Hi, our dealers keep asking for a heavy-lift hexacopter for film crews and survey firms, and I want us to build one, about 100 a year. It has to carry 7 kg on the usual two 10 mm rails, 60 mm apart, that gimbals clip on to. Leave 400 mm of free height under the rails when it stands on the ground, and give the camera 12 V and 30 W. With that load it should hover for 20 minutes on lithium packs that a dealer can buy in, and land with a fifth of the charge left. What hangs under it often costs more than the drone, so if any one motor or its electronics dies, it must still come down under control.

Ready to fly, it can be up to 2.5 m across the propeller tips and 850 mm high. Crews travel by van, though, so one person should be able to pack it down to 1.2 m across by hand, without tools. I'd like 21 kg with packs and no payload. Pilots aren't perfect: with the full load it should take a landing at 0.5 m/s down and 1 m/s of drift. It should also cope with light rain. Dealers do the repairs, so a motor or its electronics has to be changeable with ordinary hand keys.

It's a premium product, so lift and safety come before cost. We're a small shop that cuts plate and tube and machines fittings. We don't work carbon laminate in any form, and we can pay for only a handful of small moulds.

---

**What has to be lifted**

Without carbon, the frame is aluminium. My parts list then comes to about 25.4 kg with packs, not the 21 kg asked for. I size everything for the honest figure: 25.4 + 7 = 32.4 kg, or 318 N, which is 53 N for each of six arms.

**Surviving a dead motor**

One large propeller per arm is the efficient choice. Within 2.5 m, six 800 mm discs just fit. But when one stops, the opposite one has to idle as well to keep the aircraft level. Four rotors then carry 80 N each, and heading is hard to hold.

So each arm carries two counter-rotating propellers, one above and one below, twelve in all. The price is efficiency: I estimate that a lower propeller gives only 60% of its partner's thrust. With 636 mm discs at a radius of 800 mm, neighbours clear by 800 − 636 = 164 mm, and the span over the tips is 2,236 mm.

At 4,400 rpm one propeller alone in clean air gives an estimated 69 N, more than the 53 N its arm needs. For strength I take both at that value: about 137 N up on each pod.

**Motors and packs**

| | Speed | Torque per motor |
|---|---|---|
| Hover, 32.4 kg | 3,100 rpm | 1.0 N m |
| Twice that lift | 4,400 rpm | 2.0 N m |
| Motor, rated / peak | | 1.2 / 2.3 N m |

A direct-drive outrunner of 125 rpm/V gives 0.076 N m/A, so the 30 A limit of its controller gives 2.3 N m. A lone survivor on an arm needs 2.0 × 53/69 = 1.5 N m. That is above its rating, so it is for landing and not for finishing the job.

Hover takes 12 × 1.0 N m × 325 rad/s = 3.9 kW at the shafts, and 4.7 kW from the packs at 83% efficiency. Four bought 12-cell, 11 Ah packs hold 4 × 44.4 × 11 = 1,950 Wh. Four-fifths of that lasts just under 20 minutes.

**Packing down to 1.2 m**

Plug-in arms would mean parting 36 motor wires at each trip. Folded sideways, a 534 mm arm would run into the next one, whose hinge is only 266 mm away. So the arms fold down, each on a 6 mm shoulder screw at the bottom of its root block. Thrust then presses the top of the sleeve against the block, and a spring plunger locks the arm out.

The fold stops at 70 degrees. At 90 degrees the pods of arms 1 and 4 would hang at a radius of 291 mm, in the legs. At 70 degrees the pods' outermost points stand at about 544 mm, so the folded aircraft is about 1,090 mm across.

The blades must fold too. Folded pods are about 470 mm apart, and two rigid 636 mm propellers turned across their arms would collide. Each blade therefore turns on a 14 mm post and lies along the tube. Spring washers squeeze the arm hinge until it needs 8 N m to turn. The arm's weight gives 6.5 N m, so it stays where it is left.

**Arms and hub**

An arm is a 28 × 1 mm tube of 7075. At the sleeve's mouth the bending is 137 N × 494 mm = 68 N m. Over a section modulus of 553 mm³ that is 122 MPa, against a yield of about 503. Its 26 mm bore takes six motor wires.

The hub is two 2 mm plates of 7075, 50 mm apart and 468 mm across the flats. The 74 N m at an arm's root becomes a push in one plate and a pull in the other, 74 / 0.052 = 1.4 kN each. Even if one 22 × 2 mm spoke between the lightening windows took it all, it would see 1,400 / (14 × 2) = 50 MPa where a wire slot narrows it to 14 mm. But the pushed plate can buckle: with hinged ends, one 89 mm spoke would do so at about 1.3 kN. How the spokes share the push has to be worked out before release. The plates are laser-cut, and milled root blocks sit between them on screws and, below, locating pins.

Each pod is two identical milled halves that clamp the tube and carry a motor each. Motor bases and bells are turned, then milled.

**Blades**

At 2,400 blades a year, moulding in glass-filled nylon pays. A thick solid root would cool badly, so the root is an eye 12 mm deep with 4.4 mm walls, and three ribs lead into the blade. The pull at top speed is an estimated 1.5 kN, or 14 MPa on average over the eye's two walls and perhaps 50 at the hole's edge. That warm, damp nylon bears this for long isn't shown: creep and fatigue must be calculated, and blades overspun, before any are sold.

**Heat, current and wires**

Controllers in the pods would shorten the motor wires, but would add weight at the arm's end and crowd the mount. I put two in each side wall of the hub, with their heat sinks in the open air. Three wires per motor run from there, with a slack loop at the fold, through the tube to a plug in the pod.

A heavy-copper board in the middle of the hub feeds twelve outlets with a 40 A fuse each. It also makes 5 V for the avionics and 12 V, 3 A for the payload. Each pack has its own anti-spark plug and 80 A fuse. The packs stand on a tray under the hub, held by end stops and two straps.

**Legs that clear the camera**

Two struts with a skid each leave the view freer than four legs. Upright, they would stand only 383 mm apart; splayed by 14 degrees, the skids are 685 mm apart. The rail hangers end 448 mm above the ground.

Standing on its toes, the aircraft puts 318/2 N × 0.224 m = 36 N m into each joint of skid and strut. I size that joint for an estimated 96 N m, a landing on the toes at 1 m/s, and mill it from aluminium. A dragging skid twists its leg at the hub with an estimated 91 N m in the brief's landing. A wide bracket flange and a web between the plates share this out.

**Assembly and service**

1. Root blocks, sockets, fuses, leg brackets and posts go on the bottom plate, then the side panels and leg webs, then the top plate.
2. The distribution board is lowered through the top hatch. Legs and battery tray follow.
3. Arms are built complete and hinged on. Controllers go in from outside, then avionics, propellers and canopy.

A motor comes off with its half of the mount after the pod is opened and unplugged. A controller is held by two screws from outside, but its supply plug is in the hub, under the canopy and, in most cases, the avionics tray.

**Check against the brief**

- Payload 7 kg on 10 mm rails, 60 mm apart: met. Midway between its hangers a rail sees 34.3 N × 248 mm / 4 / 58 mm³ = 37 MPa, against a yield of about 276.
- Room under the rails, 400 mm: met, 448 mm.
- 12 V, 30 W: met, 36 W less 0.5 W for a marker light.
- Hover of 20 minutes with a fifth left: missed by a hair. With the camera's 30 W drawn as well, new packs last about 19.8 minutes, and aged ones less. It needs larger packs, of a make that dealers can buy in and that is still to be found, and a larger bay to hold them; their size has to be worked out with their own weight and their ageing, and the loads on motors and legs with it.
- One dead motor or controller: the thrust is there; control, and how long the lone motor bears its 1.5 N m, are to be tested.
- Span 2.5 m and height 850 mm: met, 2,236 and 732 mm.
- Packed to 1.2 m by hand: still open. Folded, it is about 1,090 mm across, but the rotors turn freely, so six slotted foam blocks are to come in the box; one is pushed over each arm before it folds, and holds its four blades along the tube. They aren't in the model yet, and must be drawn to stay within the 1.2 m.
- 21 kg without payload: missed, about 25.4 kg. This is the price of aluminium. Would you accept the extra weight, which larger packs will increase, or rather give up payload or flying time?
- Landing: to be tested. I estimate 300 MPa in the bottom plate, and 490 at 1.5 m/s of drift, which is the gear's limit.
- Light rain: to be tested. A gasket seals the canopy, but the belly is open for cooling.
- Repair with hand keys: met, though a controller takes longer than a motor.
- A handful of small moulds: met, with two for blades, one for feet and a forming tool for the canopy. All six arms turn alike, clockwise above and anticlockwise below; a single arm turning the other way would take four blade moulds.
- Cost: not costed.

One more limit: with every drive at 30 A, each pack would give 90 A through its 80 A fuse. One blown fuse would overload the other three and could bring the aircraft down. The flight controller reads only the packs' total, so it is set to hold that below 3 × 80 = 240 A at all times. Hover takes 4,700 W / 44.4 V = 106 A, which leaves (240/106)^⅔ = 1.7 times its lift, rather than twice.

The model that follows doesn't have the larger packs. They hold up its release, for the sake of the 20 minutes.

design.py (build123d, millimetres) builds the pieces and their assembly, and ends with product, the parts list, where each made piece names the folder of its shop programs. Its other words: bodies: what moves as one, the first standing still; joins: how the copies of a body hold; joints: a tree, each at 0 in the pose drawn; flexible: thin and springy; stops: copies that meet at the end of a range; cables: drawn only; order: each copy with the way it comes from, and how far; show: about six seconds of the product at work; carries: the load of its use; yearly: how many are made in a year; spec: the ratings, loads, sizes and flows of such a product; drives: what moves each axis; tools: tool points with their payload; balances: it walks, flies, swims or balances. Part 1 of 3:

FILE: design.py
import functools
import math

from build123d import *


# Threads: pitch and clearance hole
PITCH = {3: 0.5, 4: 0.7, 5: 0.8}
CLEAR = {3: 3.4, 4: 4.5, 5: 5.5}
LEAD_IN = 0.5

# Airframe. Heights in the hub count from the axis of the arms.
ARM_Z = 660
MOTOR_RADIUS = 800
ARM_ANGLES = [60 * k for k in range(6)]
SIDE_ANGLES = [a + 30 for a in ARM_ANGLES]
HUB_FLAT, HUB_CORNER = 234, 258
PLATE = 2
FLOOR_Z, ROOF_Z = -30, 20
HUB_GAP, HUB_MID = ROOF_Z - FLOOR_Z, (ROOF_Z + FLOOR_Z) / 2
DECK_Z, BELLY_Z = ROOF_Z + PLATE, FLOOR_Z - PLATE
HATCH_FLAT, BELLY_HATCH_FLAT = 86, 62  # the distribution board lifts out through the first, and is cooled through the second
WINDOW_IN, BELLY_WINDOW_IN, WINDOW_OUT, SPOKE = 108, 94, 197, 22  # lightening windows in both plates
WINDOW_ANGLES = [15 + 30 * k for k in range(12)]
BELLY_WINDOW_ANGLES = [a for a in WINDOW_ANGLES if a % 180 not in (105, 135)]
NOTCH_L, NOTCH_W = 23, 18  # in both plates at each arm, for the sleeve's tongue and tail
DOWEL_D, DOWEL_L, DOWEL_OUT, DOWEL_HOLE, DOWEL_DEPTH = 4, 8, 1.8, 4.1, 6.5  # spring pins that locate root blocks and leg webs on the bottom plate

# Side panels and speed controllers
PANEL_OUT, PANEL_LENGTH, PANEL_T = 228, 211, 1.5
TAB_W, TAB_AT, TAB_PLAY, TAB_LEAD = 20, 80, 0.2, 0.8
ESC_AT = 53
SINK_W, SINK_H, SINK_T, SINK_BASE = 76, 38, 4, 2
SINK_GROOVE, SINK_GROOVE_PITCH, SINK_GROOVES = 2, 14, 3
SINK_SCREWS, ESC_SCREWS, CLINCH_HOLE = [(33, -13), (-33, 13)], [(23, -12), (-23, 12)], 4.2
ESC_W, ESC_H, ESC_T, ESC_CORNER, ESC_NOTCH, ESC_PLAY, PAD_T = 72, 34, 1.6, 2, (27, 7), 1, 0.5
ESC_TOP = PAD_T + ESC_T
PHASE_PADS = [(-12.4, 13), (0, 13), (12.4, 13)]
SUPPLY_PADS = [(-32, -2.2), (-32, 3.8)]  # plus and minus
SIGNAL_PAD = (31.5, 0)
BULLET_D, BULLET_L = 4.6, 14
BOARD_HOLE = 3.2

# Folding arm root. x counts outward from the root block's face.
BLOCK_L, BLOCK_W = 26, 42
BLOCK_SCREWS = [(x, y) for x in (-20, -6) for y in (-16, 16)]
BLOCK_DOWELS = [(-13, -16), (-13, 16)]
BLOCK_POCKET, BLOCK_WALL, POCKET_R = 22, 6, 5.5
WAIST_W, WAIST_H = 26, 22
BLOCK_THREAD = 9.5
BLOCK_BORE, WIRE_BORE = 20, 22
HINGE_X, HINGE_Z, KNUCKLE_R, FOLD = 8, -25.5, 7, 70
FORK_W, FORK_R, FORK_CLEAR, FORK_PLAY = 30, 7.5, 0.3, 0.2
PIN_D, PIN_L, PIN_HOLE_D, PIN_THREAD = 5.98, 35, 6.03, 9.5  # shoulder screw ISO 7379, 6 f9
# The hinge's nut is set until the arm needs 8 N m to turn, about 3.5 kN on the washers; the arm's weight gives 6.5 N m, so it stays where it is left
# The nut is set with high-strength threadlocker, which cures before the arm is folded again: the springs drag on the pin at every fold
SLIDER_D, SLIDER_L, SLIDER_HOLE, DRAG_D, DRAG_T, DISC_SPRINGS_H = 9.98, 8, 10.03, 14, 1, 3.7
TAIL_W, TAIL_FROM, TAIL_TO, TAIL_RISE, TAIL_TIP = 10, 12, 18, 9, 4  # the folded arm's stop, from the pin
CHANNEL_W, CHANNEL_R = 17, 3.2
SLEEVE_D, SLEEVE_L, SLEEVE_FLOOR = 34, 48, 4
SPINE_W, SPINE_BLEND = 16, 6.5
FORK_IN = SPINE_W / 2 + DRAG_T
TONGUE_Z, TONGUE_T, TONGUE_L, LOCK_X = ROOF_Z + 0.5, 5, 21, -12
TONGUE_TOP = TONGUE_Z + TONGUE_T
RISER_END, RISER_Z, KEEL_Z, KEEL_DEEP, LUG_Z = 22, 19, -21, -42, -28
ROOT_KEY_X = 17  # key screws enter the tube's wall only, and leave its bore to the wires
CLAMP_X, CLAMP_Z = 40, -22.5
SLIT, SLIT_SAW = 1.6, 63
SLEEVE_SAW_AT = (51, -35.5)
KNOB_D, KNOB_H, LOCK_D, LOCK_STROKE, LOCK_HOLE, LOCK_THREAD, LOCK_PITCH = 21, 16, 4.97, 5, 5.1, 8, 0.75  # indexing plunger
CATCH_HOLE = 5.4  # in the root block; wide enough for the plunger to drop in while the sleeve lies on its stop
TUBE_D, TUBE_WALL, TUBE_PLAY, KEY_HOLE = 28, 1, 0.1, 3.2

# Motor mount: two like halves. The origin is where the motors' axis meets the tube's.
MOUNT_D, MOUNT_H, MOUNT_FLOOR, MOUNT_WALL = 68, 19, 3, 1.5
SNOUT_W, SNOUT_END, SADDLE_END, STOP_T, STOP_D = 34, -54, -20, 2, 24
EAR_X, EAR_Y, EAR_D, EAR_H, MOUNT_BLEND = 36, 21, 9, 6, 3.5
MOUNT_KEY_X, SNOUT_BEVEL, SNOUT_BEVEL_L = -46, 8, 16
MOTOR_PLUG, MOTOR_PLUG_Z = (28, 20.4, 8), 5  # MR60
RELIEF, RELIEF_END = 0.3, 10  # the halves stand apart round the tube, so that the screws squeeze it
TUBE_START = HUB_CORNER + SLEEVE_FLOOR
TUBE_L = MOTOR_RADIUS + SADDLE_END - TUBE_START
TUBE_ROOT_KEY, TUBE_MOUNT_KEY = ROOT_KEY_X - SLEEVE_FLOOR, MOTOR_RADIUS + MOUNT_KEY_X - TUBE_START

MOTOR_D, MOTOR_H = 71, 32
MOTOR_PCD, PILOT_D, PILOT_H, SEAT_PLAY = 32, 24, 1.5, 0.04
BASE_D, BASE_T, BASE_HUB_D, BASE_HUB_H, COLLAR_D, BASE_H = 66, 2, 42, 7, 26, 22
VENT_R, VENT_W, VENT_SPAN, PHASE_WIRE, BUSH_T = 26.5, 7, 44, 3, 4
BEARING_BORE, BEARING_D, BEARING_W, INNER_RING_D, SHOULDER_D = 10, 19, 5, 12.9, 17  # bearing 6800
BEARING_Z, BEARING_PRESS, BEARING_SLIP = [4, BASE_H - BEARING_W], 0.01, 0.02  # the lower outer ring is pressed in, and the upper one floats
PRELOAD_H = 1.6  # the wave spring under the floating ring; its 53 N are more than a lower rotor's thrust
SPACER_Z, SPACER_BORE, NOSE_D = BEARING_Z[0] + BEARING_W, 10.1, 12.8  # the end screw clamps both inner rings and their spacer against the bell's nose
SPACER_L = BEARING_Z[1] - SPACER_Z
STATOR_D, STATOR_BORE, STATOR_Z, STACK, SLOTS, END_TURN = 62, 24, 11, 10, 24, 3
CAN_Z, CAN_TOP, CAN_BORE, MAGNETS, AIR_GAP = 9, 28, 68, 28, 0.5
BELL_Z, BELL_RIM, BELL_HUB_D, BELL_BOSS_D = 25.5, 29, 34, 15
BELL_WINDOW_IN, BELL_WINDOW_OUT, BELL_SPOKE, BELL_SPOKES, BELL_WINDOW_R = 18, 31, 5, 6, 3
END_WASHER_T = 1
BELL_BOSS_Z, SHAFT_FOOT = BASE_H, BEARING_Z[0] + 0.3
SHAFT_D, SHAFT_HEAD_D, SHAFT_HEAD_H, SHAFT_THREAD = 9.99, 12.95, 2.5, 8.5  # g5: it slides into the bearings by hand
SHAFT_SEAT_D, BELL_BORE, SHAFT_STEP_Z = 10.51, 10.47, BELL_BOSS_Z + 1.5  # pressed into the bell, which passes freely over the journal
PROP_PCD, PROP_PILOT = 22, 13

# Folding propeller, 25 x 8.5 inch. z counts from the bell's top.
# Blades are weighed and paired, and each rotor is balanced with its hub and blades on
PIVOT_R, HUB_W, SEAT_T, STOP_H, POST_D, POST_H, CAP_T = 32, 24, 4, 3, 14, 12.6, 2
ROOT_R, ROOT_L, ROOT_HOLE, STOP_GAP, STOP_R = 11.5, 13, 14.2, 0.3, 2
ROOT_T = 4.4  # the thickest wall that the moulding bears
EYE_H, EYE_DRAFT = 12, 1
RIB_AT, RIB_W, RIB_H, RIB_END, RIB_DRAFT = (-9.7, 0, 9.7), 2.6, 5.7, 76, 2
WAVE_H = 0.9  # free height of the wave spring on each blade's root, which presses with 75 N
BLADE_FOLD = 94.8
BLADE_CAMBER = 0.04
# From the pivot: span, straight edge, curved edge, height of the straight edge, pitch angle, thickness, thickness of the edges
BLADE_ROWS = [
    (ROOT_L, ROOT_R, -ROOT_R, 0, 0, ROOT_T, ROOT_T),
    (22, ROOT_R, -15, 0.8, 6, 4.35, 3.2),
    (34, 12, -28, 4, 15, 4.3, 1.6),
    (48, 13, -39, 6.5, 19, 4.25, 1),
    (62, 14, -43.5, 7, 19, 4.2, 1),
    (80, 15, -45, 6.8, 17, 4.1, 1),
    (100, 15.5, -42, 6, 15, 4, 1),
    (125, 15.5, -34, 5, 12.5, 3.8, 1),
    (155, 15.5, -27, 4, 10.5, 3.4, 1),
    (190, 15.5, -22, 3.2, 9, 3, 1),
    (230, 15, -18, 2.5, 7.5, 2.6, 1),
    (258, 14, -15.5, 2, 6.5, 2.3, 1),
    (270, 13.5, -14.5, 1.5, 6.5, 2.2, 1),
    (278, 7, -14.5, -4, 6.5, 2.4, 1.2),
    (286, -6, -15, -14, 6.5, 2.2, 1.4),
]
# As each propeller stands, upper ones first: its hand (1 anticlockwise from above), its azimuth, and how far each blade is swung on its pivot
PROPELLERS = [
    (-1, 100, 0, 0), (-1, 147, 4, -4), (-1, 53, -3, 3), (-1, 70, -2, 2), (-1, 34, 0, 0), (-1, 90, 1, -1),
    (1, 31, -5, 5), (1, 103, 0, 0), (1, 8, -6, 6), (1, 122, 4, -4), (1, 149, -3, 3), (1, 17, 0, 0),
]

# Canopy. Its long edges face along its own x and every 60 degrees from there.
CANOPY_TURN = 15
CANOPY_LONG, CANOPY_SHORT, CANOPY_TOP_FLAT = 219, 231, 123
CANOPY_H, SKIRT_H, SKIRT_DRAFT, CANOPY_WALL, CANOPY_BLEND = 42, 17, 8, 1.8, 5
CANOPY_SCREW_Z, SEAL_T, SEAL_SQUEEZE = 7, 0.8, 0.15
GASKET_T, GASKET_W, GASKET_OUT, GASKET_SQUEEZE = 4, 7, 2, 1.3  # it keeps out rain from above; the belly is open for cooling
RIM_Z = GASKET_T - GASKET_SQUEEZE
LUG_IN, LUG_FOOT, LUG_H, LUG_W = 203, 212, 15, 20
LUG_SCREWS = [(207.5, -6), (207.5, 6)]
GRIP_W, GRIP_H, GRIP_T, GRIP_HOLE, GRIP_SIDE = 34, 12, 7, 8, 4

# Landing gear. A leg's origin is the middle of its skid, and its z runs up the strut.
TRACK, SPLAY = 685, 14
STRUT_D, STRUT_WALL, STRUT_START, STRUT_L, STRUT_CROSS = 22, 1, 12, 590, 20
SKID_D, SKID_WALL, SKID_L, LEG_CROSS_HOLE = 16, 1.5, 480, 4.3
FOOT_D, FOOT_L, FOOT_BORE, FOOT_DEPTH = 26, 44, 16.1, 38
SOLE_R, SOLE_AT = 7, 16  # each foot has a sole under it, so that the skid can bow 12 before its tee meets the ground
SKID_Z = SOLE_AT + SOLE_R
SOCKET_DEPTH, BRACKET_W, BRACKET_WEB, GUSSET_W, GUSSET_X = 60, 26, 2, 10, -14
MOUTH_Z = STRUT_START + STRUT_L - SOCKET_DEPTH
BRACKET_IN, BRACKET_OUT, BRACKET_THREAD = 140, 232, 10.5
WEB_X, WEB_L, WEB_T, WEB_WINDOW, WEB_TIE, WEB_DOWEL = 158, 36, 10, (28, 14), 12, 5
WEB_FOOT, WEB_TOE, WEB_FLARE, WEB_BLEND, BRACKET_FLANGE = SPOKE, 2, 22, 20, 7  # foot and flange bear the leg's moment when its skid drags
BRACKET_TIES = [(WEB_X - WEB_TIE, 0), (WEB_X + WEB_TIE, 0)]
WEB_DOWELS = [(WEB_X - WEB_DOWEL, 0), (WEB_X + WEB_DOWEL, 0)]
BRACKET_SCREWS = [(218, -7.5), (218, 7.5)]
LEG_CLAMP_AT, LEG_SAW_AT = (17.5, 10), (30.5, 6)
LEG_WIRE_D, LEG_WIRE_ROOM = 5, (18, 8)
LEG_WIRE_X = TRACK / 2 - (ARM_Z + BELLY_Z - SKID_Z) * math.tan(math.radians(SPLAY))
TEE_L, TEE_H, TEE_WALL, TEE_PLAY = 56, 50, 3, 0.2
TEE_W, TEE_WAIST = 26, 20  # over the flats that seat the strut's screw and the skid's
TEE_FLARE_Z, TEE_SHOULDER_Z = 6, 16
LIGHT_Z, LIGHT_L, LIGHT_W, LIGHT_T = 375, 28, 10, 3

# Battery bay
TRAY_Z, TRAY_T, TRAY_W, TRAY_L = -180, 2.5, 270, 300
TRAY_EAR_FROM, TRAY_EAR_TO, TRAY_EAR_W = (120, 128), (174, 170), 24
TRAY_SLOT_X, TRAY_SLOT_Y, TRAY_SLOT = [20, 51, 82, 113], 131, (21, 26)
TRAY_WINDOW_X, TRAY_WINDOW = [28, 84], (42, 130)
POST_FLATS, BAY_POST_L, POST_THREAD, STUD_L = 8, BELLY_Z - TRAY_Z, 12.5, 20  # posts and spacers are hexagon bar, for a spanner
TIED_POSTS = [(x, y) for x in (-124, 124) for y in (-72, 72)]
END_POSTS = [(7, -108), (84, -108), (-7, 108), (-84, 108)]
PACK_W, PACK_L, PACK_H, PACK_R, PACK_SHIFT = 56, 200, 120, 4, 28
STRAP_W, STRAP_T, STRAP_Y, PACK_PAD = 25, 1.5, 50, 2
PAIRS = [(side * PACK_W, side * PACK_SHIFT) for side in (1, -1)]
PACKS = [(x + math.copysign(PACK_W, x) * n, y) for x, y in PAIRS for n in (-0.5, 0.5)]
STRAPS, STRAP_X = [(0, -STRAP_Y), (0, STRAP_Y)], 2 * PACK_W
# A stop at each end of a pair of packs. Its feet stand between the tray's slots
PACK_STOP_H, PACK_STOP_T, PACK_STOP_FOOT, PACK_STOP_SCREW, PACK_PLAY = 14, 3, (10, 12, 4), 7.5, 0.5
PACK_STOP_X, PACK_STOP_FEET = sum(TRAY_SLOT_X[1:3]) / 2, TRAY_SLOT_X[2] - TRAY_SLOT_X[0]
PACK_STOPS = [(math.copysign(PACK_STOP_X, x), y + end * (PACK_L / 2 + PACK_PLAY), end) for x, y in PAIRS for end in (1, -1)]
PACK_STOP_SCREWS = [(x + s * PACK_STOP_FEET / 2, y + end * PACK_STOP_SCREW) for x, y, end in PACK_STOPS for s in (-1, 1)]
SOCKETS = [(27, -158), (71, -158), (-27, 158), (-71, 158)]
SOCKET_W, SOCKET_L, SOCKET_SCREW, SOCKET_POLE = 10.5, 21, 15, 5.5  # XT90
SOCKET_UP, SOCKET_DOWN, PLUG_H = 7, 15, 18
PLUS_SIDES = [1, -1, -1, 1]  # the plus poles of two sockets face each other, so that the fields of their leads cancel
FUSE_Y, FUSE_SIZE, FUSE_FOOT, FUSE_SCREW, FEED_Z = 110, (16, 46, 30), 3, 27, -5
FUSES = [(x + side * SOCKET_POLE, math.copysign(FUSE_Y, y)) for (x, y), side in zip(SOCKETS, PLUS_SIDES)]
FUSE_SCREWS = [(x, y + s * FUSE_SCREW) for x, y in FUSES for s in (-1, 1)]
SOCKET_SCREWS = [(x + s * SOCKET_SCREW, y) for x, y in SOCKETS for s in (-1, 1)]
RAIL_D, RAIL_WALL, RAIL_L, RAIL_Y, RAIL_DROP = 10, 1, 280, 30, 15  # the usual gimbal mount, 10 mm tubes 60 apart
HANGER_X, HANGER_T, HANGER_W, HANGER_BORE, HANGER_SCREW, HANGER_THREAD = 124, 8, 28, 14, 10.5, 6.5
HANGERS = [(x, y) for y in (-RAIL_Y, RAIL_Y) for x in (-HANGER_X, HANGER_X)]
GROMMET_BORE, GROMMET_LIP, RAIL_WASHER_T, RAIL_PIN_D, RAIL_PIN_L = 9.5, 2, 2, 3, 16  # a washer and a cross pin outside each hanger hold a rail lengthwise
RAIL_WASHER_X = HANGER_X + HANGER_T / 2 + GROMMET_LIP
RAIL_PIN_X = RAIL_WASHER_X + RAIL_WASHER_T + RAIL_PIN_D / 2
RAIL_HOLES = [RAIL_L / 2 - RAIL_PIN_X, RAIL_L / 2 + RAIL_PIN_X]
AERIALS, AERIAL_L, AERIAL_STUD, WIRE_HOLE = [(185, -100), (-185, -100)], 180, 9, 6.5
PAYLOAD_PLUG_AT, PAYLOAD_LEAD_AT, PAYLOAD_LEAD_D = (66, -160, -195), (49, -176), 3
BUTTON_AT, BUTTON_HOLE, BUTTON_BODY, BUTTON_PIN, BUTTON_POLE = (0, 205), 7.5, 14, 5, 2

PDB_FLAT, PDB_T, PDB_CORNER, PDB_POST_R, PDB_POST_H, PDB_TURN = 80, 2, 6, 80, 8, -60  # the board's x points to the packs' sockets
PDB_Z = FLOOR_Z + PDB_POST_H
OUTLET_R, OUTLET_AT, OUTLET_W, OUTLET_T, OUTLET_H, OUTLET_POLE, OUTLET_HOLE = 75, 10, 15.5, 8.2, 24, 3.6, 4.5  # XT60, upright
PDB_TOP = PDB_Z + PDB_T
SIGNAL_R, HEADER_H = 64, 4
FEED_PLUS, FEED_MINUS, FEED_BLOCK, FEED_H, FEED_REACH = 7.5, 23.5, 13, 7, 24  # four terminals in a row on y
FEED_PINS, FEED_PITCH, FEED_HOLE = 5, 2.54, 1.5
FEEDS = [(0, y) for y in (-FEED_MINUS, -FEED_PLUS, FEED_PLUS, FEED_MINUS)]
PAYLOAD_POLE, PAYLOAD_HOLE = 2.5, 2.7  # XT30
RIBBON_AT, AVIONICS_POWER_AT, PAYLOAD_POWER_AT, LIGHT_POWER_AT = (-31, 34), (35, -31), (36, 30), (49, 28)
AVIONICS_W, AVIONICS_L, DAMPER_GAP, DAMPER_HOLE = 230, 120, 9, 7
DAMPERS = [(x, y) for x in (-87, 87) for y in (-50, 50)]
AVIONICS_Z = DECK_Z + DAMPER_GAP
AVIONICS_SLOT_Y, AVIONICS_SLOT = 42, (70, 16)
AVIONICS_WINDOW_AT, AVIONICS_WINDOW = (77, 14), (56, 46)
FC_SIZE, GNSS_D, GNSS_H, RECEIVER_SIZE, RADIO_SIZE = (82, 50, 12), 54, 15, (40, 22, 12), (50, 28, 12)
FC_SOCKET_PITCH, FC_SOCKET_DEPTH = 14, 1.5
RECEIVER_AT, RADIO_AT = (86, -28), (-86, -28)

ON_FLOOR = (Align.CENTER, Align.CENTER, Align.MIN)
FROM_TOP = (Align.CENTER, Align.CENTER, Align.MAX)


# ---------------------------------------------------------------- shared features

def turned(point, angle):
    """A point of the plane, turned about the origin."""
    c, s = math.cos(math.radians(angle)), math.sin(math.radians(angle))
    return (point[0] * c - point[1] * s, point[0] * s + point[1] * c)


def bolt_circle(diameter):
    return [turned((diameter / 2, 0), 45 + 90 * k) for k in range(4)]


def round_the_hub(points, angles, shift=0):
    return [turned((x + shift, y), a) for a in angles for x, y in points]


def hexagon(flat, rotation=0):
    """Corners of a hexagon whose flats stand so far from the middle; without rotation a corner lies on x."""
    return [turned((flat / math.cos(math.radians(30)), 0), rotation + 60 * k) for k in range(6)]


def outline(points):
    """A closed outline through (x, y) or (x, y, corner radius)."""
    with BuildSketch() as sketch:
        with BuildLine():
            Polyline([p[:2] for p in points], close=True)
        make_face()
        for x, y, radius in (p for p in points if len(p) == 3):
            fillet(sketch.vertices().sort_by_distance((x, y, 0))[0], radius)
    face = sketch.face()
    return face if face.normal_at().Z > 0 else -face


def revolved(profile):
    """A solid of revolution about z from (radius, z) corners."""
    return Solid.revolve(Plane.XZ * outline(profile), 360, Axis.Z)


def drill_depth(d, depth):
    return depth + 3 * PITCH[d]


@functools.cache
def blind_thread(d, depth):
    """What tap drill and tap take out, down from z = 0."""
    core, deep = (d - PITCH[d]) / 2, drill_depth(d, depth)
    return revolved([(0, 0), (d / 2, 0), (d / 2, -depth), (core, -depth), (core, -deep), (0, -deep - 0.6 * core)])


def led_in(d, depth):
    """A flat-bottomed bore with its lead-in, down from z = 0."""
    return revolved([(0, 0), (d / 2 + LEAD_IN, 0), (d / 2, -LEAD_IN), (d / 2, -depth), (0, -depth)])


def sector(inner, outer, angle, spoke, radius):
    """A window about x, between two spokes that stand the angle apart."""
    with BuildSketch() as window:
        Circle(outer)
        Circle(inner, mode=Mode.SUBTRACT)
        apex = spoke / 2 / math.sin(math.radians(angle / 2))
        x, y = turned((2 * outer, 0), angle / 2)
        add(outline([(apex, 0), (apex + x, -y), (apex + x, y)]), mode=Mode.INTERSECT)
        fillet(window.vertices(), radius)
    return window.face()


# ---------------------------------------------------------------- hub

def hub_plate_blank(hatch, window_in, window_angles):
    """What both plates share: outline, hatch, windows, slots for the panels' tabs, and the holes of root blocks and tie screws."""
    with BuildSketch() as blank:
        Polygon(*hexagon(HUB_FLAT), align=None)
        Polygon(*hexagon(HUB_CORNER, 30), align=None, mode=Mode.INTERSECT)
        fillet(blank.vertices(), 3)
        add(outline([(*p, 10) for p in hexagon(hatch)]), mode=Mode.SUBTRACT)
        with PolarLocations(HUB_CORNER, len(ARM_ANGLES)):
            RectangleRounded(2 * NOTCH_L, NOTCH_W, 3, mode=Mode.SUBTRACT)
        window = sector(window_in, WINDOW_OUT, 30, SPOKE, 8)
        add([window.rotate(Axis.Z, a) for a in window_angles], mode=Mode.SUBTRACT)
        for a in SIDE_ANGLES:
            with Locations(round_the_hub([(0, -TAB_AT), (0, TAB_AT)], [a], PANEL_OUT - PANEL_T / 2)):
                Rectangle(PANEL_T + TAB_PLAY, TAB_W + TAB_PLAY, rotation=a, mode=Mode.SUBTRACT)
        with Locations(round_the_hub(BLOCK_SCREWS, ARM_ANGLES, HUB_CORNER) + round_the_hub(BRACKET_TIES, (0, 180)) + TIED_POSTS):
            Circle(CLEAR[4] / 2, mode=Mode.SUBTRACT)
    return blank.face()


def make_top_plate():
    with BuildPart() as plate:
        with BuildSketch():
            add(hub_plate_blank(HATCH_FLAT, WINDOW_IN, WINDOW_ANGLES))
            with Locations(round_the_hub(LUG_SCREWS, [a + CANOPY_TURN for a in ARM_ANGLES])):
                Circle(CLEAR[3] / 2, mode=Mode.SUBTRACT)
            with Locations(DAMPERS):
                Circle(DAMPER_HOLE / 2, mode=Mode.SUBTRACT)
        extrude(amount=PLATE)
    return plate.part


DOWELS = round_the_hub(BLOCK_DOWELS, ARM_ANGLES, HUB_CORNER) + round_the_hub(WEB_DOWELS, (0, 180))


def make_bottom_plate():
    with BuildPart() as plate:
        with BuildSketch():
            add(hub_plate_blank(BELLY_HATCH_FLAT, BELLY_WINDOW_IN, BELLY_WINDOW_ANGLES))
            with Locations(round_the_hub(BRACKET_SCREWS, (0, 180)) + END_POSTS):
                Circle(CLEAR[4] / 2, mode=Mode.SUBTRACT)
            with Locations(DOWELS):
                Circle(DOWEL_HOLE / 2, mode=Mode.SUBTRACT)
            with Locations(round_the_hub([(PDB_POST_R, 0)], ARM_ANGLES) + SOCKET_SCREWS + FUSE_SCREWS):
                Circle(CLEAR[3] / 2, mode=Mode.SUBTRACT)
            with Locations(SOCKETS):
                RectangleRounded(SOCKET_L + 0.5, SOCKET_W + 0.5, 1, mode=Mode.SUBTRACT)
            with Locations(*AERIALS, PAYLOAD_LEAD_AT):
                Circle(WIRE_HOLE / 2, mode=Mode.SUBTRACT)
            with Locations((LEG_WIRE_X, 0)):
                SlotOverall(*LEG_WIRE_ROOM, mode=Mode.SUBTRACT)
            with Locations(BUTTON_AT):
                Circle(BUTTON_HOLE / 2, mode=Mode.SUBTRACT)
        extrude(amount=PLATE)
    return plate.part


def controller_outline(play=0):
    """Two opposite corners are cut away for the heat sink's screws."""
    x, y, notch_x, notch_y = (size + play for size in (ESC_W / 2, ESC_H / 2, *ESC_NOTCH))
    half = [(notch_x, -y), (notch_x, -notch_y), (x, -notch_y), (x, y)]
    return outline([(s * a, s * b, ESC_CORNER) for s in (1, -1) for a, b in half])


def make_side_panel():
    """z points into the hub; a controller comes out through each window, with its heat sink."""
    with BuildPart() as panel:
        with BuildSketch() as plan:
            with GridLocations(2 * TAB_AT, 0, 2, 1):
                Rectangle(TAB_W, HUB_GAP + 2 * PLATE)
            chamfer(plan.vertices(), TAB_LEAD)
            Rectangle(PANEL_LENGTH, HUB_GAP)
            with GridLocations(2 * ESC_AT, 0, 2, 1):
                add(controller_outline(ESC_PLAY), mode=Mode.SUBTRACT)
                with Locations(SINK_SCREWS):
                    Circle(CLINCH_HOLE / 2, mode=Mode.SUBTRACT)
        extrude(amount=PANEL_T)
    return panel.part


def sink_section():
    """Corners (x, z) of the extruded section, whose grooves stand upright, so that air and rain run through them."""
    half, grooves = SINK_GROOVE / 2, [(k - (SINK_GROOVES - 1) / 2) * SINK_GROOVE_PITCH for k in range(SINK_GROOVES)]
    comb = [p for x in grooves for p in ((x - half, -SINK_T), (x - half, -SINK_BASE), (x + half, -SINK_BASE), (x + half, -SINK_T))]
    return [(-SINK_W / 2, 0), (-SINK_W / 2, -SINK_T), *comb, (SINK_W / 2, -SINK_T), (SINK_W / 2, 0)]


def make_heat_sink():
    with BuildPart() as sink:
        extrude(Plane.XZ * outline(sink_section()), amount=SINK_H / 2, both=True)
        with Locations(ESC_SCREWS):
            Hole(3 / 2)
        with Locations(SINK_SCREWS):
            Hole(CLEAR[3] / 2)
    return sink.part


def make_controller_board():
    with BuildPart() as board:
        with BuildSketch():
            add(controller_outline())
            with Locations(ESC_SCREWS):
                Circle(BOARD_HOLE / 2, mode=Mode.SUBTRACT)
        extrude(amount=ESC_T)
    return board.part


def make_thermal_pad():
    with BuildPart() as pad:
        with BuildSketch():
            add(controller_outline())
            with Locations(ESC_SCREWS):
                Circle(CLEAR[3] / 2, mode=Mode.SUBTRACT)
        extrude(amount=PAD_T)
    return pad.part


def make_distribution_board():
    with BuildPart() as board:
        with BuildSketch():
            add(outline([(*p, PDB_CORNER) for p in hexagon(PDB_FLAT)]))
            with PolarLocations(PDB_POST_R, 6):
                Circle(BOARD_HOLE / 2, mode=Mode.SUBTRACT)
            with Locations(FEEDS), GridLocations(FEED_PITCH, FEED_PITCH, FEED_PINS, FEED_PINS):
                Circle(FEED_HOLE / 2, mode=Mode.SUBTRACT)
            with Locations(round_the_hub([(OUTLET_R, hand * OUTLET_AT + pole * OUTLET_POLE) for hand in (-1, 1) for pole in (-1, 1)], SIDE_ANGLES)):
                Circle(OUTLET_HOLE / 2, mode=Mode.SUBTRACT)
            with Locations(PAYLOAD_POWER_AT), GridLocations(2 * PAYLOAD_POLE, 0, 2, 1):
                Circle(PAYLOAD_HOLE / 2, mode=Mode.SUBTRACT)
        extrude(amount=PDB_T)
    return board.part


def hexagon_post(length):
    with BuildPart() as post:
        extrude(outline(hexagon(POST_FLATS / 2)), amount=length)
        with Locations(Pos(0, 0, length), Rot(180, 0, 0)):
            add(blind_thread(4, POST_THREAD), mode=Mode.SUBTRACT)
    return post.part


def make_spacer():
    return hexagon_post(HUB_GAP)


def make_avionics_tray():
    with BuildPart() as tray:
        with BuildSketch():
            RectangleRounded(AVIONICS_W, AVIONICS_L, 12)
            with Locations(DAMPERS):
                Circle(DAMPER_HOLE / 2, mode=Mode.SUBTRACT)
            with GridLocations(0, 2 * AVIONICS_SLOT_Y, 1, 2):
                SlotOverall(*AVIONICS_SLOT, mode=Mode.SUBTRACT)
            with Locations((0, AVIONICS_WINDOW_AT[1])), GridLocations(2 * AVIONICS_WINDOW_AT[0], 0, 2, 1):
                RectangleRounded(*AVIONICS_WINDOW, 8, mode=Mode.SUBTRACT)
        extrude(amount=PLATE)
    return tray.part


# ---------------------------------------------------------------- canopy

def canopy_plan(inset):
    with BuildSketch() as plan:
        Polygon(*hexagon(CANOPY_LONG - inset, 30), align=None)
        Polygon(*hexagon(CANOPY_SHORT - inset), align=None, mode=Mode.INTERSECT)
    return plan.face()


def skirt_at(z, inset=0):
    """How far the skirt's long face stands from the middle, z above the rim."""
    draft = math.radians(SKIRT_DRAFT)
    return CANOPY_LONG - z * math.tan(draft) - inset / math.cos(draft)


def canopy_body(inset, below=0):
    """The solid under the canopy's outer face, or under its inner face with an inset: a six-sided roof cut by the drafted skirt."""
    run = (skirt_at(SKIRT_H) - CANOPY_TOP_FLAT) / (CANOPY_H - SKIRT_H)
    roof_at = lambda z: CANOPY_TOP_FLAT + (CANOPY_H - z) * run - inset * math.hypot(1, run)
    with BuildPart() as body:
        loft([Pos(0, 0, z) * canopy_plan(CANOPY_LONG - skirt_at(z, inset)) for z in (-below, CANOPY_H)], ruled=True)
        loft([Pos(0, 0, z) * outline(hexagon(roof_at(z), 30)) for z in (-below - 1, CANOPY_H - inset)], ruled=True, mode=Mode.INTERSECT)
        fillet([e for e in body.edges() if e.center().Z > 1 - below], CANOPY_BLEND - inset)
    return body.part


def skirt_screw():
    """Where a canopy screw bears on the skirt; z points out of it."""
    return Pos(skirt_at(CANOPY_SCREW_Z), 0, CANOPY_SCREW_Z) * Rot(0, 90 - SKIRT_DRAFT, 0)


def make_canopy():
    with BuildPart() as canopy:
        add(canopy_body(0))
        add(canopy_body(CANOPY_WALL, 2), mode=Mode.SUBTRACT)
        with Locations([Rot(0, 0, a) * skirt_screw() for a in ARM_ANGLES]):
            Cylinder(CLEAR[3] / 2, 4 * CANOPY_WALL, mode=Mode.SUBTRACT)
    return canopy.part


def make_canopy_gasket():
    with BuildPart() as gasket:
        with BuildSketch():
            add(canopy_plan(-GASKET_OUT))
            Polygon(*hexagon(HUB_FLAT, -CANOPY_TURN), align=None, mode=Mode.INTERSECT)
            add(canopy_plan(GASKET_W - GASKET_OUT), mode=Mode.SUBTRACT)
        extrude(amount=GASKET_T)
    return gasket.part


def canopy_lug_profile():
    """(x, z) over the top plate: the face lies on the skirt, and the toe stays clear of the gasket."""
    face = lambda z: (skirt_at(z - RIM_Z, CANOPY_WALL), z)
    return [(LUG_IN, 0), (LUG_FOOT, 0), face(GASKET_T + 2), face(LUG_H), (LUG_IN, LUG_H)]


def make_canopy_lug():
    with BuildPart() as lug:
        extrude(Plane.XZ * outline(canopy_lug_profile()), amount=LUG_W / 2, both=True)
        with Locations(LUG_SCREWS), Locations(Pos(0, 0, LUG_H)):
            Cylinder(3 / 2, LUG_H, align=FROM_TOP, mode=Mode.SUBTRACT)
        with Locations(Pos(0, 0, RIM_Z) * skirt_screw()):
            Cylinder(3 / 2, LUG_W, align=FROM_TOP, mode=Mode.SUBTRACT)
    return lug.part


def make_canopy_grip():
    """A finger grip, bonded to the skirt round one of the canopy's screws; x points down the skirt."""
    with BuildPart() as grip:
        end = GRIP_W / 2
        extrude(Plane.YZ * outline([(-end, 0), (end, 0), (end - 5, GRIP_T, 4), (5 - end, GRIP_T, 4)]), amount=GRIP_H / 2, both=True)
        Hole(GRIP_HOLE / 2)
    return grip.part


# ---------------------------------------------------------------- arms

def tube(d, wall, length, holes=(), hole_d=0):
    """A tube along z with cross holes along x."""
    with BuildPart() as part:
        with BuildSketch():
            Circle(d / 2)
            Circle(d / 2 - wall, mode=Mode.SUBTRACT)
        extrude(amount=length)
        for z in holes:
            with Locations((0, 0, z)):
                Cylinder(hole_d / 2, 2 * d, rotation=(0, 90, 0), mode=Mode.SUBTRACT)
    return part.part


def block_pocket():
    """(y, z): the room behind the block's face where the wires turn into the arm."""
    with BuildSketch() as pocket:
        RectangleRounded(BLOCK_POCKET, BLOCK_POCKET, POCKET_R)
    return pocket.face()


def block_channel():
    """(y, z): the sleeve's tail swings up into it, and stops on its roof."""
    with BuildSketch() as channel:
        with Locations((0, HINGE_Z + TAIL_RISE)):
            RectangleRounded(CHANNEL_W, HUB_GAP / 2, CHANNEL_R, align=(Align.CENTER, Align.MAX))
    return channel.face()


def block_waist(side):
    """(y, z): a hollow in one flank, between the upper and the lower screws."""
    with BuildSketch() as waist:
        with Locations((side * (WAIST_W + WAIST_H) / 2, HUB_MID)):
            RectangleRounded(WAIST_H, WAIST_H, POCKET_R)
    return waist.face()


def fork_side():
    """(x, z): where an ear hangs below the block, it stands clear of the bottom plate's edge."""
    with BuildSketch() as side:
        add(outline([(0, FLOOR_Z), (FORK_CLEAR, FLOOR_Z), (FORK_CLEAR, HINGE_Z - FORK_R), (HINGE_X, HINGE_Z - FORK_R), (HINGE_X, HINGE_Z + FORK_R), (0, HINGE_Z + FORK_R)]))
        with Locations((HINGE_X, HINGE_Z)):
            Circle(FORK_R)
    return side.face()


FORK_EARS = [(-FORK_W / 2, -FORK_IN, PIN_HOLE_D), (FORK_IN + FORK_PLAY, FORK_W / 2, SLIDER_HOLE)]  # from y, to y, and bore


def dowel_hole():
    """Up from z = 0, with the drill's point."""
    return revolved([(0, 0), (DOWEL_D / 2, 0), (DOWEL_D / 2, DOWEL_DEPTH), (0, DOWEL_DEPTH + 0.3 * DOWEL_D)])


def make_root_block():
    with BuildPart() as block:
        with Locations((-BLOCK_L / 2, 0, HUB_MID)):
            Box(BLOCK_L, BLOCK_W, HUB_GAP)
        for start, end, bore in FORK_EARS:
            with BuildSketch(Plane.XZ.offset(-end)):
                add(fork_side())
                with Locations((HINGE_X, HINGE_Z)):
                    Circle(bore / 2, mode=Mode.SUBTRACT)
            extrude(amount=end - start)
        back = Plane.YZ.offset(-BLOCK_L)
        extrude([back * face for face in (block_pocket(), block_waist(1), block_waist(-1))], amount=BLOCK_L - BLOCK_WALL, mode=Mode.SUBTRACT)
        extrude(back * block_channel(), amount=BLOCK_L, mode=Mode.SUBTRACT)
        add(Plane.YZ * led_in(BLOCK_BORE, BLOCK_WALL), mode=Mode.SUBTRACT)
        with Locations([Pos(x, y, z) * Rot(flip, 0, 0) for x, y in BLOCK_SCREWS for z, flip in ((ROOF_Z, 0), (FLOOR_Z, 180))]):
            add(blind_thread(4, BLOCK_THREAD), mode=Mode.SUBTRACT)
        with Locations([(x, y, FLOOR_Z) for x, y in BLOCK_DOWELS]):
            add(dowel_hole(), mode=Mode.SUBTRACT)
        with Locations((LOCK_X, 0, ROOF_Z)):
            add(led_in(CATCH_HOLE, ROOF_Z), mode=Mode.SUBTRACT)
    return block.part


def sleeve_section(riser):
    """(y, z): the round socket with the keel below it, and with the riser above it near the root."""
    with BuildSketch() as section:
        Circle(SLEEVE_D / 2)
        with Locations((0, KEEL_DEEP)):
            Rectangle(SPINE_W, (TONGUE_TOP + 1) * riser - KEEL_DEEP, align=(Align.CENTER, Align.MIN))
        fillet([v for v in section.vertices() if abs(abs(v.X) - SPINE_W / 2) < 0.01 and abs(v.Y) < SLEEVE_D / 2], SPINE_BLEND)
    return section.face()


def sleeve_side():
    """(x, z): tongue, riser, clamp lug, knuckle and tail. The tail is laid out as it lies when the arm is folded."""
    folded = [(-TAIL_TO, TAIL_RISE - TAIL_TIP), (-TAIL_TO, TAIL_RISE), (-TAIL_FROM, TAIL_RISE)]
    tail = [(HINGE_X + x, HINGE_Z + z) for x, z in (turned(p, FOLD) for p in folded)]
    front = HINGE_X + KNUCKLE_R
    return outline([(-TONGUE_L, TONGUE_Z), (-TONGUE_L, TONGUE_TOP), (5, TONGUE_TOP, 4), (12, RISER_Z, 5.5), (SLEEVE_L, RISER_Z), (SLEEVE_L, LUG_Z, 4), (34, LUG_Z, 4),
                    (29, KEEL_Z, 5.5), (front + 0.5, KEEL_Z, 5.5), (front + 0.5, HINGE_Z - KNUCKLE_R + 1.5, 7), *tail, (0, HINGE_Z, 5.5), (0, TONGUE_Z)])


def make_arm_sleeve():
    with BuildPart() as sleeve:
        extrude(Plane.YZ * sleeve_section(True), amount=RISER_END)
        extrude(Plane.YZ * sleeve_section(False), amount=SLEEVE_L)
        with Locations((0, 0, TONGUE_Z)):
            Box(TONGUE_L, SPINE_W, TONGUE_T, align=(Align.MAX, Align.CENTER, Align.MIN))
        with Locations((0, 0, KEEL_DEEP)):
            Box(TONGUE_L, TAIL_W, KEEL_Z - KEEL_DEEP, align=(Align.MAX, Align.CENTER, Align.MIN))
        extrude(Plane.XZ * sleeve_side(), amount=SLEEVE_D, both=True, mode=Mode.INTERSECT)
        bore = (TUBE_D + TUBE_PLAY) / 2
        add(Plane.YZ * revolved([(0, 0), (WIRE_BORE / 2 + LEAD_IN, 0), (WIRE_BORE / 2, LEAD_IN), (WIRE_BORE / 2, SLEEVE_FLOOR), (bore, SLEEVE_FLOOR), (bore, SLEEVE_L - LEAD_IN), (bore + LEAD_IN, SLEEVE_L), (0, SLEEVE_L)]), mode=Mode.SUBTRACT)
        with Locations(Plane.XZ):
            with Locations(SLEEVE_SAW_AT):
                Cylinder(SLIT_SAW / 2, SLIT, mode=Mode.SUBTRACT)
            with Locations((HINGE_X, HINGE_Z)):
                Cylinder(PIN_HOLE_D / 2, SLEEVE_D, mode=Mode.SUBTRACT)
            with Locations((CLAMP_X, CLAMP_Z)):
                Cylinder(4 / 2, SLEEVE_D, align=ON_FLOOR, mode=Mode.SUBTRACT)
                Cylinder(CLEAR[4] / 2, SLEEVE_D, align=FROM_TOP, mode=Mode.SUBTRACT)
        with Locations((ROOT_KEY_X, 0, 0)):
            Cylinder(3 / 2, SLEEVE_D, align=ON_FLOOR, mode=Mode.SUBTRACT)
        with Locations((LOCK_X, 0, TONGUE_Z)):
            Cylinder(LOCK_THREAD / 2, TONGUE_T, align=ON_FLOOR, mode=Mode.SUBTRACT)
    return sleeve.part


def make_arm_tube():
    """Its -x is up."""
    with BuildPart() as arm:
        add(tube(TUBE_D, TUBE_WALL, TUBE_L, [TUBE_MOUNT_KEY], KEY_HOLE))
        with Locations(Plane.YZ), Locations((0, TUBE_ROOT_KEY)):
            Cylinder(KEY_HOLE / 2, TUBE_D, align=FROM_TOP, mode=Mode.SUBTRACT)
    return arm.part


EARS = [(x, y) for y in (-EAR_Y, EAR_Y) for x in (-EAR_X, EAR_X)]


def mount_plan(ears):
    with BuildSketch() as plan:
        Circle(MOUNT_D / 2)
        with Locations((SNOUT_END / 2, 0)):
            RectangleRounded(-SNOUT_END, SNOUT_W, 1)
        if ears:
            with Locations((-EAR_X / 2, 0)):
                RectangleRounded(EAR_X + EAR_D, 2 * EAR_Y + EAR_D, EAR_D / 2)
            for y in (-EAR_Y, EAR_Y):
                SlotCenterPoint((EAR_X / 2, y / 2), (EAR_X, y), EAR_D)
        plain = plan.face()
        fillet([v for v in plan.vertices() if inside_corner(plain, v)], MOUNT_BLEND)
    return plan.face()


def inside_corner(face, vertex):
    """Whether the face fills more than half of the turn round that corner."""
    return sum(face.is_inside(Vector(vertex) + Vector(*turned((0.2, 0), a))) for a in range(5, 360, 10)) > 19


def mount_cup():
    with BuildSketch() as cup:
        Circle(MOUNT_D / 2 - MOUNT_WALL)
        with Locations((SADDLE_END + STOP_T, 0)):
            Rectangle(MOUNT_D, MOUNT_D, align=(Align.MIN, Align.CENTER), mode=Mode.INTERSECT)
        fillet([v for v in cup.vertices() if v.X < 0], POCKET_R)
    return cup.face()


def vent(angle):
    """One of the curved slots under the windings; the phase wires pass through the one on x."""
    with BuildSketch() as slot:
        with BuildLine():
            path = CenterArc((0, 0), VENT_R, angle - VENT_SPAN / 2, VENT_SPAN)
        SlotArc(path, VENT_W)
    return slot.face()


MOUNT_VENTS, BASE_VENTS = (0, 80, -80), (0, 90, 180, 270)
COILS = [turned((VENT_R, 0), n * 360 / SLOTS) for n in (-1, 0, 1)]


def make_wire_bush():
    """It lines the vent of mount and base, and grips the three phase wires."""
    with BuildPart() as bush:
        with BuildSketch():
            add(vent(0))
            with Locations(COILS):
                Circle(PHASE_WIRE / 2, mode=Mode.SUBTRACT)
        extrude(amount=BUSH_T)
    return bush.part


def snout_section():
    """(y, z): the snout's outer edges are bevelled."""
    y, low = SNOUT_W / 2, MOUNT_H - SNOUT_BEVEL
    return [(y, low), (y - SNOUT_BEVEL, MOUNT_H), (SNOUT_BEVEL - y, MOUNT_H), (-y, low)]


def make_motor_mount():
    with BuildPart() as mount:
        extrude(mount_plan(False), amount=MOUNT_H)
        extrude(mount_plan(True), amount=EAR_H)
        extrude(mount_cup(), amount=MOUNT_H - MOUNT_FLOOR, mode=Mode.SUBTRACT)
        with Locations((RELIEF_END, 0, 0)):
            Box(2 * MOUNT_D, 2 * MOUNT_D, RELIEF, align=(Align.MAX, Align.CENTER, Align.MIN), mode=Mode.SUBTRACT)
        saddle = [(0, SNOUT_END), (TUBE_D / 2, SNOUT_END), (TUBE_D / 2, SADDLE_END), (STOP_D / 2, SADDLE_END), (STOP_D / 2, 0), (0, 0)]
        add(Plane.YZ * revolved(saddle), mode=Mode.SUBTRACT)
        for side, top in (snout_section()[:2], snout_section()[:1:-1]):
            extrude(Plane.YZ.offset(SNOUT_END) * outline([side, top, (side[0], MOUNT_H)]), amount=SNOUT_BEVEL_L, mode=Mode.SUBTRACT)
        add(Pos(0, 0, MOUNT_H) * led_in(PILOT_D, MOUNT_FLOOR), mode=Mode.SUBTRACT)
        with BuildSketch():
            add([vent(a) for a in MOUNT_VENTS])
            with Locations(bolt_circle(MOTOR_PCD)):
                Circle(CLEAR[4] / 2)
            with Locations(EARS[:2]):
                Circle(CLEAR[3] / 2)
            with Locations([(MOUNT_KEY_X, 0), *EARS[2:]]):
                Circle(3 / 2)
        extrude(amount=MOUNT_H, mode=Mode.SUBTRACT)
    return mount.part


# ---------------------------------------------------------------- motors

def base_outside():
    """(radius, z) from the pilot up to the stator's seat."""
    pilot, seat = (PILOT_D - SEAT_PLAY) / 2, (STATOR_BORE - SEAT_PLAY) / 2
    return [(pilot - LEAD_IN, -PILOT_H), (pilot, LEAD_IN - PILOT_H), (pilot, 0), (BASE_D / 2, 0), (BASE_D / 2, BASE_T), (BASE_HUB_D / 2, BASE_T), (BASE_HUB_D / 2, BASE_HUB_H),
            (COLLAR_D / 2, BASE_HUB_H), (COLLAR_D / 2, STATOR_Z), (seat, STATOR_Z), (seat, BASE_H - LEAD_IN), (seat - LEAD_IN, BASE_H)]


def base_inside():
    """(radius, z) from the top down: two seats for bearing 6800, and the shoulder between them."""
    slip, press, shoulder, spring = (BEARING_D + BEARING_SLIP) / 2, (BEARING_D - BEARING_PRESS) / 2, SHOULDER_D / 2, BEARING_Z[1] - PRELOAD_H
    return [(slip + 0.3, BASE_H), (slip, BASE_H - 0.3), (slip, spring), (shoulder, spring), (shoulder, SPACER_Z), (press, SPACER_Z), (press, LEAD_IN - PILOT_H), (press + LEAD_IN, -PILOT_H)]


def make_bearing_spacer():
    return ring(SPACER_BORE, NOSE_D, SPACER_L)


def make_motor_base():
    with BuildPart() as base:
        revolve(Plane.XZ * outline(base_outside() + base_inside()))
        with BuildSketch():
            add([vent(a) for a in BASE_VENTS])
            with Locations(bolt_circle(MOTOR_PCD)):
                Circle(4 / 2)
        extrude(amount=BASE_HUB_H, mode=Mode.SUBTRACT)
    return base.part


def bell_profile():
    bore, spigot = BELL_BORE / 2, (CAN_BORE - SEAT_PLAY) / 2
    return [(bore, BELL_BOSS_Z), (NOSE_D / 2, BELL_BOSS_Z), (BELL_BOSS_D / 2, BELL_BOSS_Z + 1), (BELL_BOSS_D / 2, BELL_Z), (spigot - LEAD_IN, BELL_Z), (spigot, BELL_Z + LEAD_IN), (spigot, CAN_TOP),
            (MOTOR_D / 2, CAN_TOP), (MOTOR_D / 2, BELL_RIM), (BELL_HUB_D / 2, MOTOR_H - 0.5), (BELL_HUB_D / 2 - 0.5, MOTOR_H), (bore + LEAD_IN, MOTOR_H), (bore, MOTOR_H - LEAD_IN)]


def bell_window():
    return sector(BELL_WINDOW_IN, BELL_WINDOW_OUT, 360 / BELL_SPOKES, BELL_SPOKE, BELL_WINDOW_R)


def make_motor_bell():
    with BuildPart() as bell:
        revolve(Plane.XZ * outline(bell_profile()))
        with BuildSketch():
            with PolarLocations(0, BELL_SPOKES):
                add(bell_window())
            with Locations(bolt_circle(PROP_PCD)):
                Circle(3 / 2)
        extrude(amount=MOTOR_H, mode=Mode.SUBTRACT)
    return bell.part


def shaft_profile():
    """(radius, z) from the tapped end: the bearings' journal, the bell's seat, and the head that centres the propeller."""
    journal, seat, head, top = SHAFT_D / 2, SHAFT_SEAT_D / 2, SHAFT_HEAD_D / 2, MOTOR_H + SHAFT_HEAD_H
    return [(journal - LEAD_IN, SHAFT_FOOT), (journal, SHAFT_FOOT + LEAD_IN), (journal, SHAFT_STEP_Z - 1), (seat, SHAFT_STEP_Z), (seat, MOTOR_H),
            (head, MOTOR_H), (head, top - LEAD_IN), (head - LEAD_IN, top)]


def make_motor_shaft():
    with BuildPart() as shaft:
        revolve(Plane.XZ * outline([(0, SHAFT_FOOT), *shaft_profile(), (0, MOTOR_H + SHAFT_HEAD_H)]))
        with Locations(Pos(0, 0, SHAFT_FOOT) * Rot(180, 0, 0)):
            add(blind_thread(4, SHAFT_THREAD), mode=Mode.SUBTRACT)
    return shaft.part

def make_stator():
    """A wound lamination stack: yoke, 24 coils and their pole shoes."""
    with BuildPart() as stator:
        with BuildSketch(Plane.XY.offset(STATOR_Z)):
            Circle(STATOR_D / 2)
            Circle(STATOR_D / 2 - 1.5, mode=Mode.SUBTRACT)
            with PolarLocations(STATOR_D / 2, SLOTS, 180 / SLOTS):
                Rectangle(5, 1.5, mode=Mode.SUBTRACT)
            Circle(20.5)
        extrude(amount=STACK)
        add(Pos(0, 0, STATOR_Z) * Rot(180, 0, 0) * led_in(STATOR_BORE, STACK), mode=Mode.SUBTRACT)
        with BuildSketch(*[Plane(Rot(0, 0, 360 / SLOTS * k) * Pos(20, 0, STATOR_Z + STACK / 2) * Rot(0, 90, 0)) for k in range(SLOTS)]):
            SlotOverall(STACK + 2 * END_TURN, 4.8)
        extrude(amount=9.8)
    return stator.part


def make_magnet_ring():
    """The steel can with its 28 magnets."""
    with BuildPart() as ring:
        with BuildSketch(Plane.XY.offset(STATOR_Z - 1)):
            with PolarLocations(STATOR_D / 2 + AIR_GAP, MAGNETS):
                Rectangle(3, 5.6, align=(Align.MIN, Align.CENTER))
        extrude(amount=STACK + 2)
        bore = CAN_BORE / 2
        add(revolved([(bore, CAN_Z), (MOTOR_D / 2, CAN_Z), (MOTOR_D / 2, CAN_TOP), (bore + 0.3, CAN_TOP), (bore, CAN_TOP - 0.3)]))
    return ring.part


# ---------------------------------------------------------------- propellers

def seat_block():
    """The block between the blades, on which their outer ribs stop when they are folded."""
    with BuildSketch() as block:
        RectangleRounded(2 * (PIVOT_R - ROOT_R - STOP_GAP), HUB_W, STOP_R)
    return block.face()


def make_blade_seat():
    with BuildPart() as seat:
        with BuildSketch():
            SlotCenterToCenter(2 * PIVOT_R, HUB_W)
        extrude(amount=SEAT_T)
        extrude(seat_block(), amount=SEAT_T + STOP_H)
        with GridLocations(2 * PIVOT_R, 0, 2, 1):
            Cylinder(POST_D / 2, SEAT_T + POST_H, align=ON_FLOOR)
            Hole(5 / 2)
        add(Rot(180, 0, 0) * led_in(PROP_PILOT, SEAT_T + STOP_H), mode=Mode.SUBTRACT)
        with Locations(bolt_circle(PROP_PCD)):
            Hole(CLEAR[3] / 2)
    return seat.part


def make_blade_cap():
    """It ties the posts' heads together; a key reaches the propeller's screws through its four small holes."""
    with BuildPart() as cap:
        with BuildSketch():
            SlotCenterToCenter(2 * PIVOT_R, HUB_W)
            Circle(4, mode=Mode.SUBTRACT)
            with Locations(bolt_circle(PROP_PCD)):
                Circle(CLEAR[3] / 2, mode=Mode.SUBTRACT)
            with GridLocations(2 * PIVOT_R, 0, 2, 1):
                Circle(CLEAR[5] / 2, mode=Mode.SUBTRACT)
        extrude(amount=CAP_T)
    return cap.part


def blade_row(span):
    """The blade's sizes at any span, on curves through BLADE_ROWS that never overshoot them."""
    rows = BLADE_ROWS
    rates = [[(v - u) / (b[0] - a[0]) for u, v in zip(a, b)] for a, b in zip(rows, rows[1:])]
    slopes = [[1] + [0] * 6, *([2 * p * q / (p + q) if p * q > 0 else 0 for p, q in zip(a, b)] for a, b in zip(rates, rates[1:])), rates[-1]]
    k = max(i for i in range(len(rates)) if rows[i][0] <= span)
    step = rows[k + 1][0] - rows[k][0]
    t = (span - rows[k][0]) / step
    return [(1 + 2 * t) * (1 - t) ** 2 * a + t * (1 - t) ** 2 * step * p + t * t * (3 - 2 * t) * b + t * t * (t - 1) * step * q
            for a, b, p, q in zip(rows[k], rows[k + 1], slopes[k], slopes[k + 1])]


BLADE_STATIONS = [*range(ROOT_L, 61, 6), *range(61, 253, 12), *range(253, 287, 3)]
RIB_STATIONS = [*range(0, 20, 4), *range(20, RIB_END + 1, 8)]
CHORD_STEPS = [0, 0.04, 0.14, 0.3, 0.5, 0.7, 0.87, 1]


def aerofoil(span, hand, lower, skin, steps=CHORD_STEPS):
    """Points from nose to tail on the top (skin 1), the mean line (0) or the underside (-1).
    A lower blade hangs the other way up, so its curved edge leads and its camber is turned over."""
    _, straight, curved, height, angle, thick, edge = blade_row(span)
    chord, points = straight - curved, []
    camber = BLADE_CAMBER * chord * (ROOT_T - edge) / ROOT_T * (-1 if lower else 1)
    for u in steps:
        back = 1 - u if lower else u
        swell = 2.6 * math.sqrt(abs(u)) * (1 - u)
        z = height - back * chord * math.tan(math.radians(angle)) + 4 * camber * u * (1 - u) + skin * (edge + (thick - edge) * swell) / 2
        points.append(Vector(span, hand * (straight - back * chord), z))
    return points


def blade_section(span, hand, lower):
    top, under = (aerofoil(span, hand, lower, skin) for skin in (1, -1))
    return Wire([Edge.make_spline(top, parameters=CHORD_STEPS), Edge.make_line(top[-1], under[-1]),
                 Edge.make_spline(under[::-1], parameters=[1 - u for u in CHORD_STEPS[::-1]]), Edge.make_line(under[0], top[0])])


def rib_section(span, across, hand, lower):
    """A rib stands on both sides of the mean line, and sinks into the blade toward its end."""
    row = max(span, ROOT_L)
    _, straight, curved, *_ = blade_row(row)
    backs = [(straight - across + s * RIB_W / 2) / (straight - curved) for s in (-1, 1)]
    a, b = (Vector(span, p.Y, p.Z) for p in aerofoil(row, hand, lower, 0, [1 - back if lower else back for back in backs]))
    up = Vector(0, 0, RIB_H - (RIB_H - 0.3) * (span / RIB_END) ** 2)
    lean = (b - a).normalized() * up.Z * math.tan(math.radians(RIB_DRAFT))
    return Wire.make_polygon([a, a + lean + up, b - lean + up, b, b - lean - up, a + lean - up])


def blade(hand, lower):
    """A blade along x from its pivot."""
    with BuildPart() as part:
        with BuildSketch():
            Circle(ROOT_R)
            Rectangle(ROOT_L, 2 * ROOT_R, align=(Align.MIN, Align.CENTER))
        extrude(amount=ROOT_T / 2, both=True)
        rim = ROOT_R - (EYE_H - ROOT_T) / 2 * math.tan(math.radians(EYE_DRAFT))
        add(revolved([(0, -EYE_H / 2), (rim, -EYE_H / 2), (ROOT_R, -ROOT_T / 2), (ROOT_R, ROOT_T / 2), (rim, EYE_H / 2), (0, EYE_H / 2)]))
        add(Solid.make_loft([blade_section(span, hand, lower) for span in BLADE_STATIONS]))
        for across in RIB_AT:
            add(Solid.make_loft([rib_section(span, across, hand, lower) for span in RIB_STATIONS]))
        Cylinder(ROOT_HOLE / 2, EYE_H, mode=Mode.SUBTRACT)
    return part.part


def make_upper_blade_cw():
    return blade(-1, False)


def make_lower_blade_ccw():
    return blade(1, True)


# ---------------------------------------------------------------- landing gear

def in_bracket(x, drop=0):
    """A place x from the hub's middle and so far under the bottom plate, as (x, z) of the leg bracket, whose origin is its socket's mouth."""
    along, up = turned((x - TRACK / 2, ARM_Z + BELLY_Z - drop - SKID_Z), -SPLAY)
    return (along, up - MOUTH_Z)


def bracket_side():
    wall = STRUT_D / 2 + 3
    return outline([(-40, 0, 4), (23, 0, 2), (23, 20, 4), (wall, 29, 6.5), (wall, 52, 6.5), (*in_bracket(BRACKET_OUT, 10), 3), in_bracket(BRACKET_OUT),
                    in_bracket(BRACKET_IN), (*in_bracket(BRACKET_IN, 14), 6)])


def bracket_pocket():
    return outline([(-36, 5, 5.5), (GUSSET_X, 5, 5.5), (GUSSET_X, 68, 5.5), (-48, 76, 5.5)])


def bracket_gusset():
    """(x, z): inboard of the socket the bracket is thinner, up to the flange that lies under the web's foot."""
    x, z = in_bracket(BRACKET_IN - 10, BRACKET_FLANGE)
    return outline([(x, -7), (GUSSET_X, -7), (GUSSET_X, z - (GUSSET_X - x) * math.tan(math.radians(SPLAY)), 6.5), (x, z)])


def make_leg_bracket():
    with BuildPart() as bracket:
        extrude(Plane.XZ * bracket_side(), amount=BRACKET_W / 2, both=True)
        for side in (-1, 1):
            extrude(Plane.XZ.offset(side * GUSSET_W / 2) * bracket_gusset(), amount=side * BRACKET_W, mode=Mode.SUBTRACT)
            extrude(Plane.XZ.offset(side * BRACKET_WEB / 2) * bracket_pocket(), amount=side * BRACKET_W, mode=Mode.SUBTRACT)
        bore, through = (STRUT_D + TUBE_PLAY) / 2, 2 * SOCKET_DEPTH
        add(revolved([(0, 0), (bore + LEAD_IN, 0), (bore, LEAD_IN), (bore, SOCKET_DEPTH), (LEG_WIRE_D / 2, SOCKET_DEPTH), (LEG_WIRE_D / 2, through), (0, through)]), mode=Mode.SUBTRACT)
        with Locations(Plane.XZ):
            with Locations(LEG_SAW_AT):
                Cylinder(SLIT_SAW / 2, SLIT, mode=Mode.SUBTRACT)
            with Locations(LEG_CLAMP_AT):
                Cylinder(4 / 2, BRACKET_W, align=ON_FLOOR, mode=Mode.SUBTRACT)
                Cylinder(CLEAR[4] / 2, BRACKET_W, align=FROM_TOP, mode=Mode.SUBTRACT)
            with Locations((0, SOCKET_DEPTH - STRUT_CROSS)):
                Cylinder(CLEAR[4] / 2, 2 * BRACKET_W, mode=Mode.SUBTRACT)
        with Locations([Pos(in_bracket(x)[0], y, in_bracket(x)[1]) * Rot(0, SPLAY, 0) for x, y in BRACKET_TIES + BRACKET_SCREWS]):
            add(blind_thread(4, BRACKET_THREAD), mode=Mode.SUBTRACT)
    return bracket.part


def web_window():
    """(x, z)"""
    with BuildSketch() as window:
        SlotOverall(*WEB_WINDOW, rotation=90)
    return window.face()


def web_section():
    """(y, z): the web flares to a foot as wide as the plate's spoke."""
    low = -HUB_GAP / 2
    half = [(WEB_FOOT / 2, low), (WEB_FOOT / 2, low + WEB_TOE), (WEB_T / 2, low + WEB_FLARE, WEB_BLEND), (WEB_T / 2, -low)]
    return outline(half + [(-y, *rest) for y, *rest in half[::-1]])
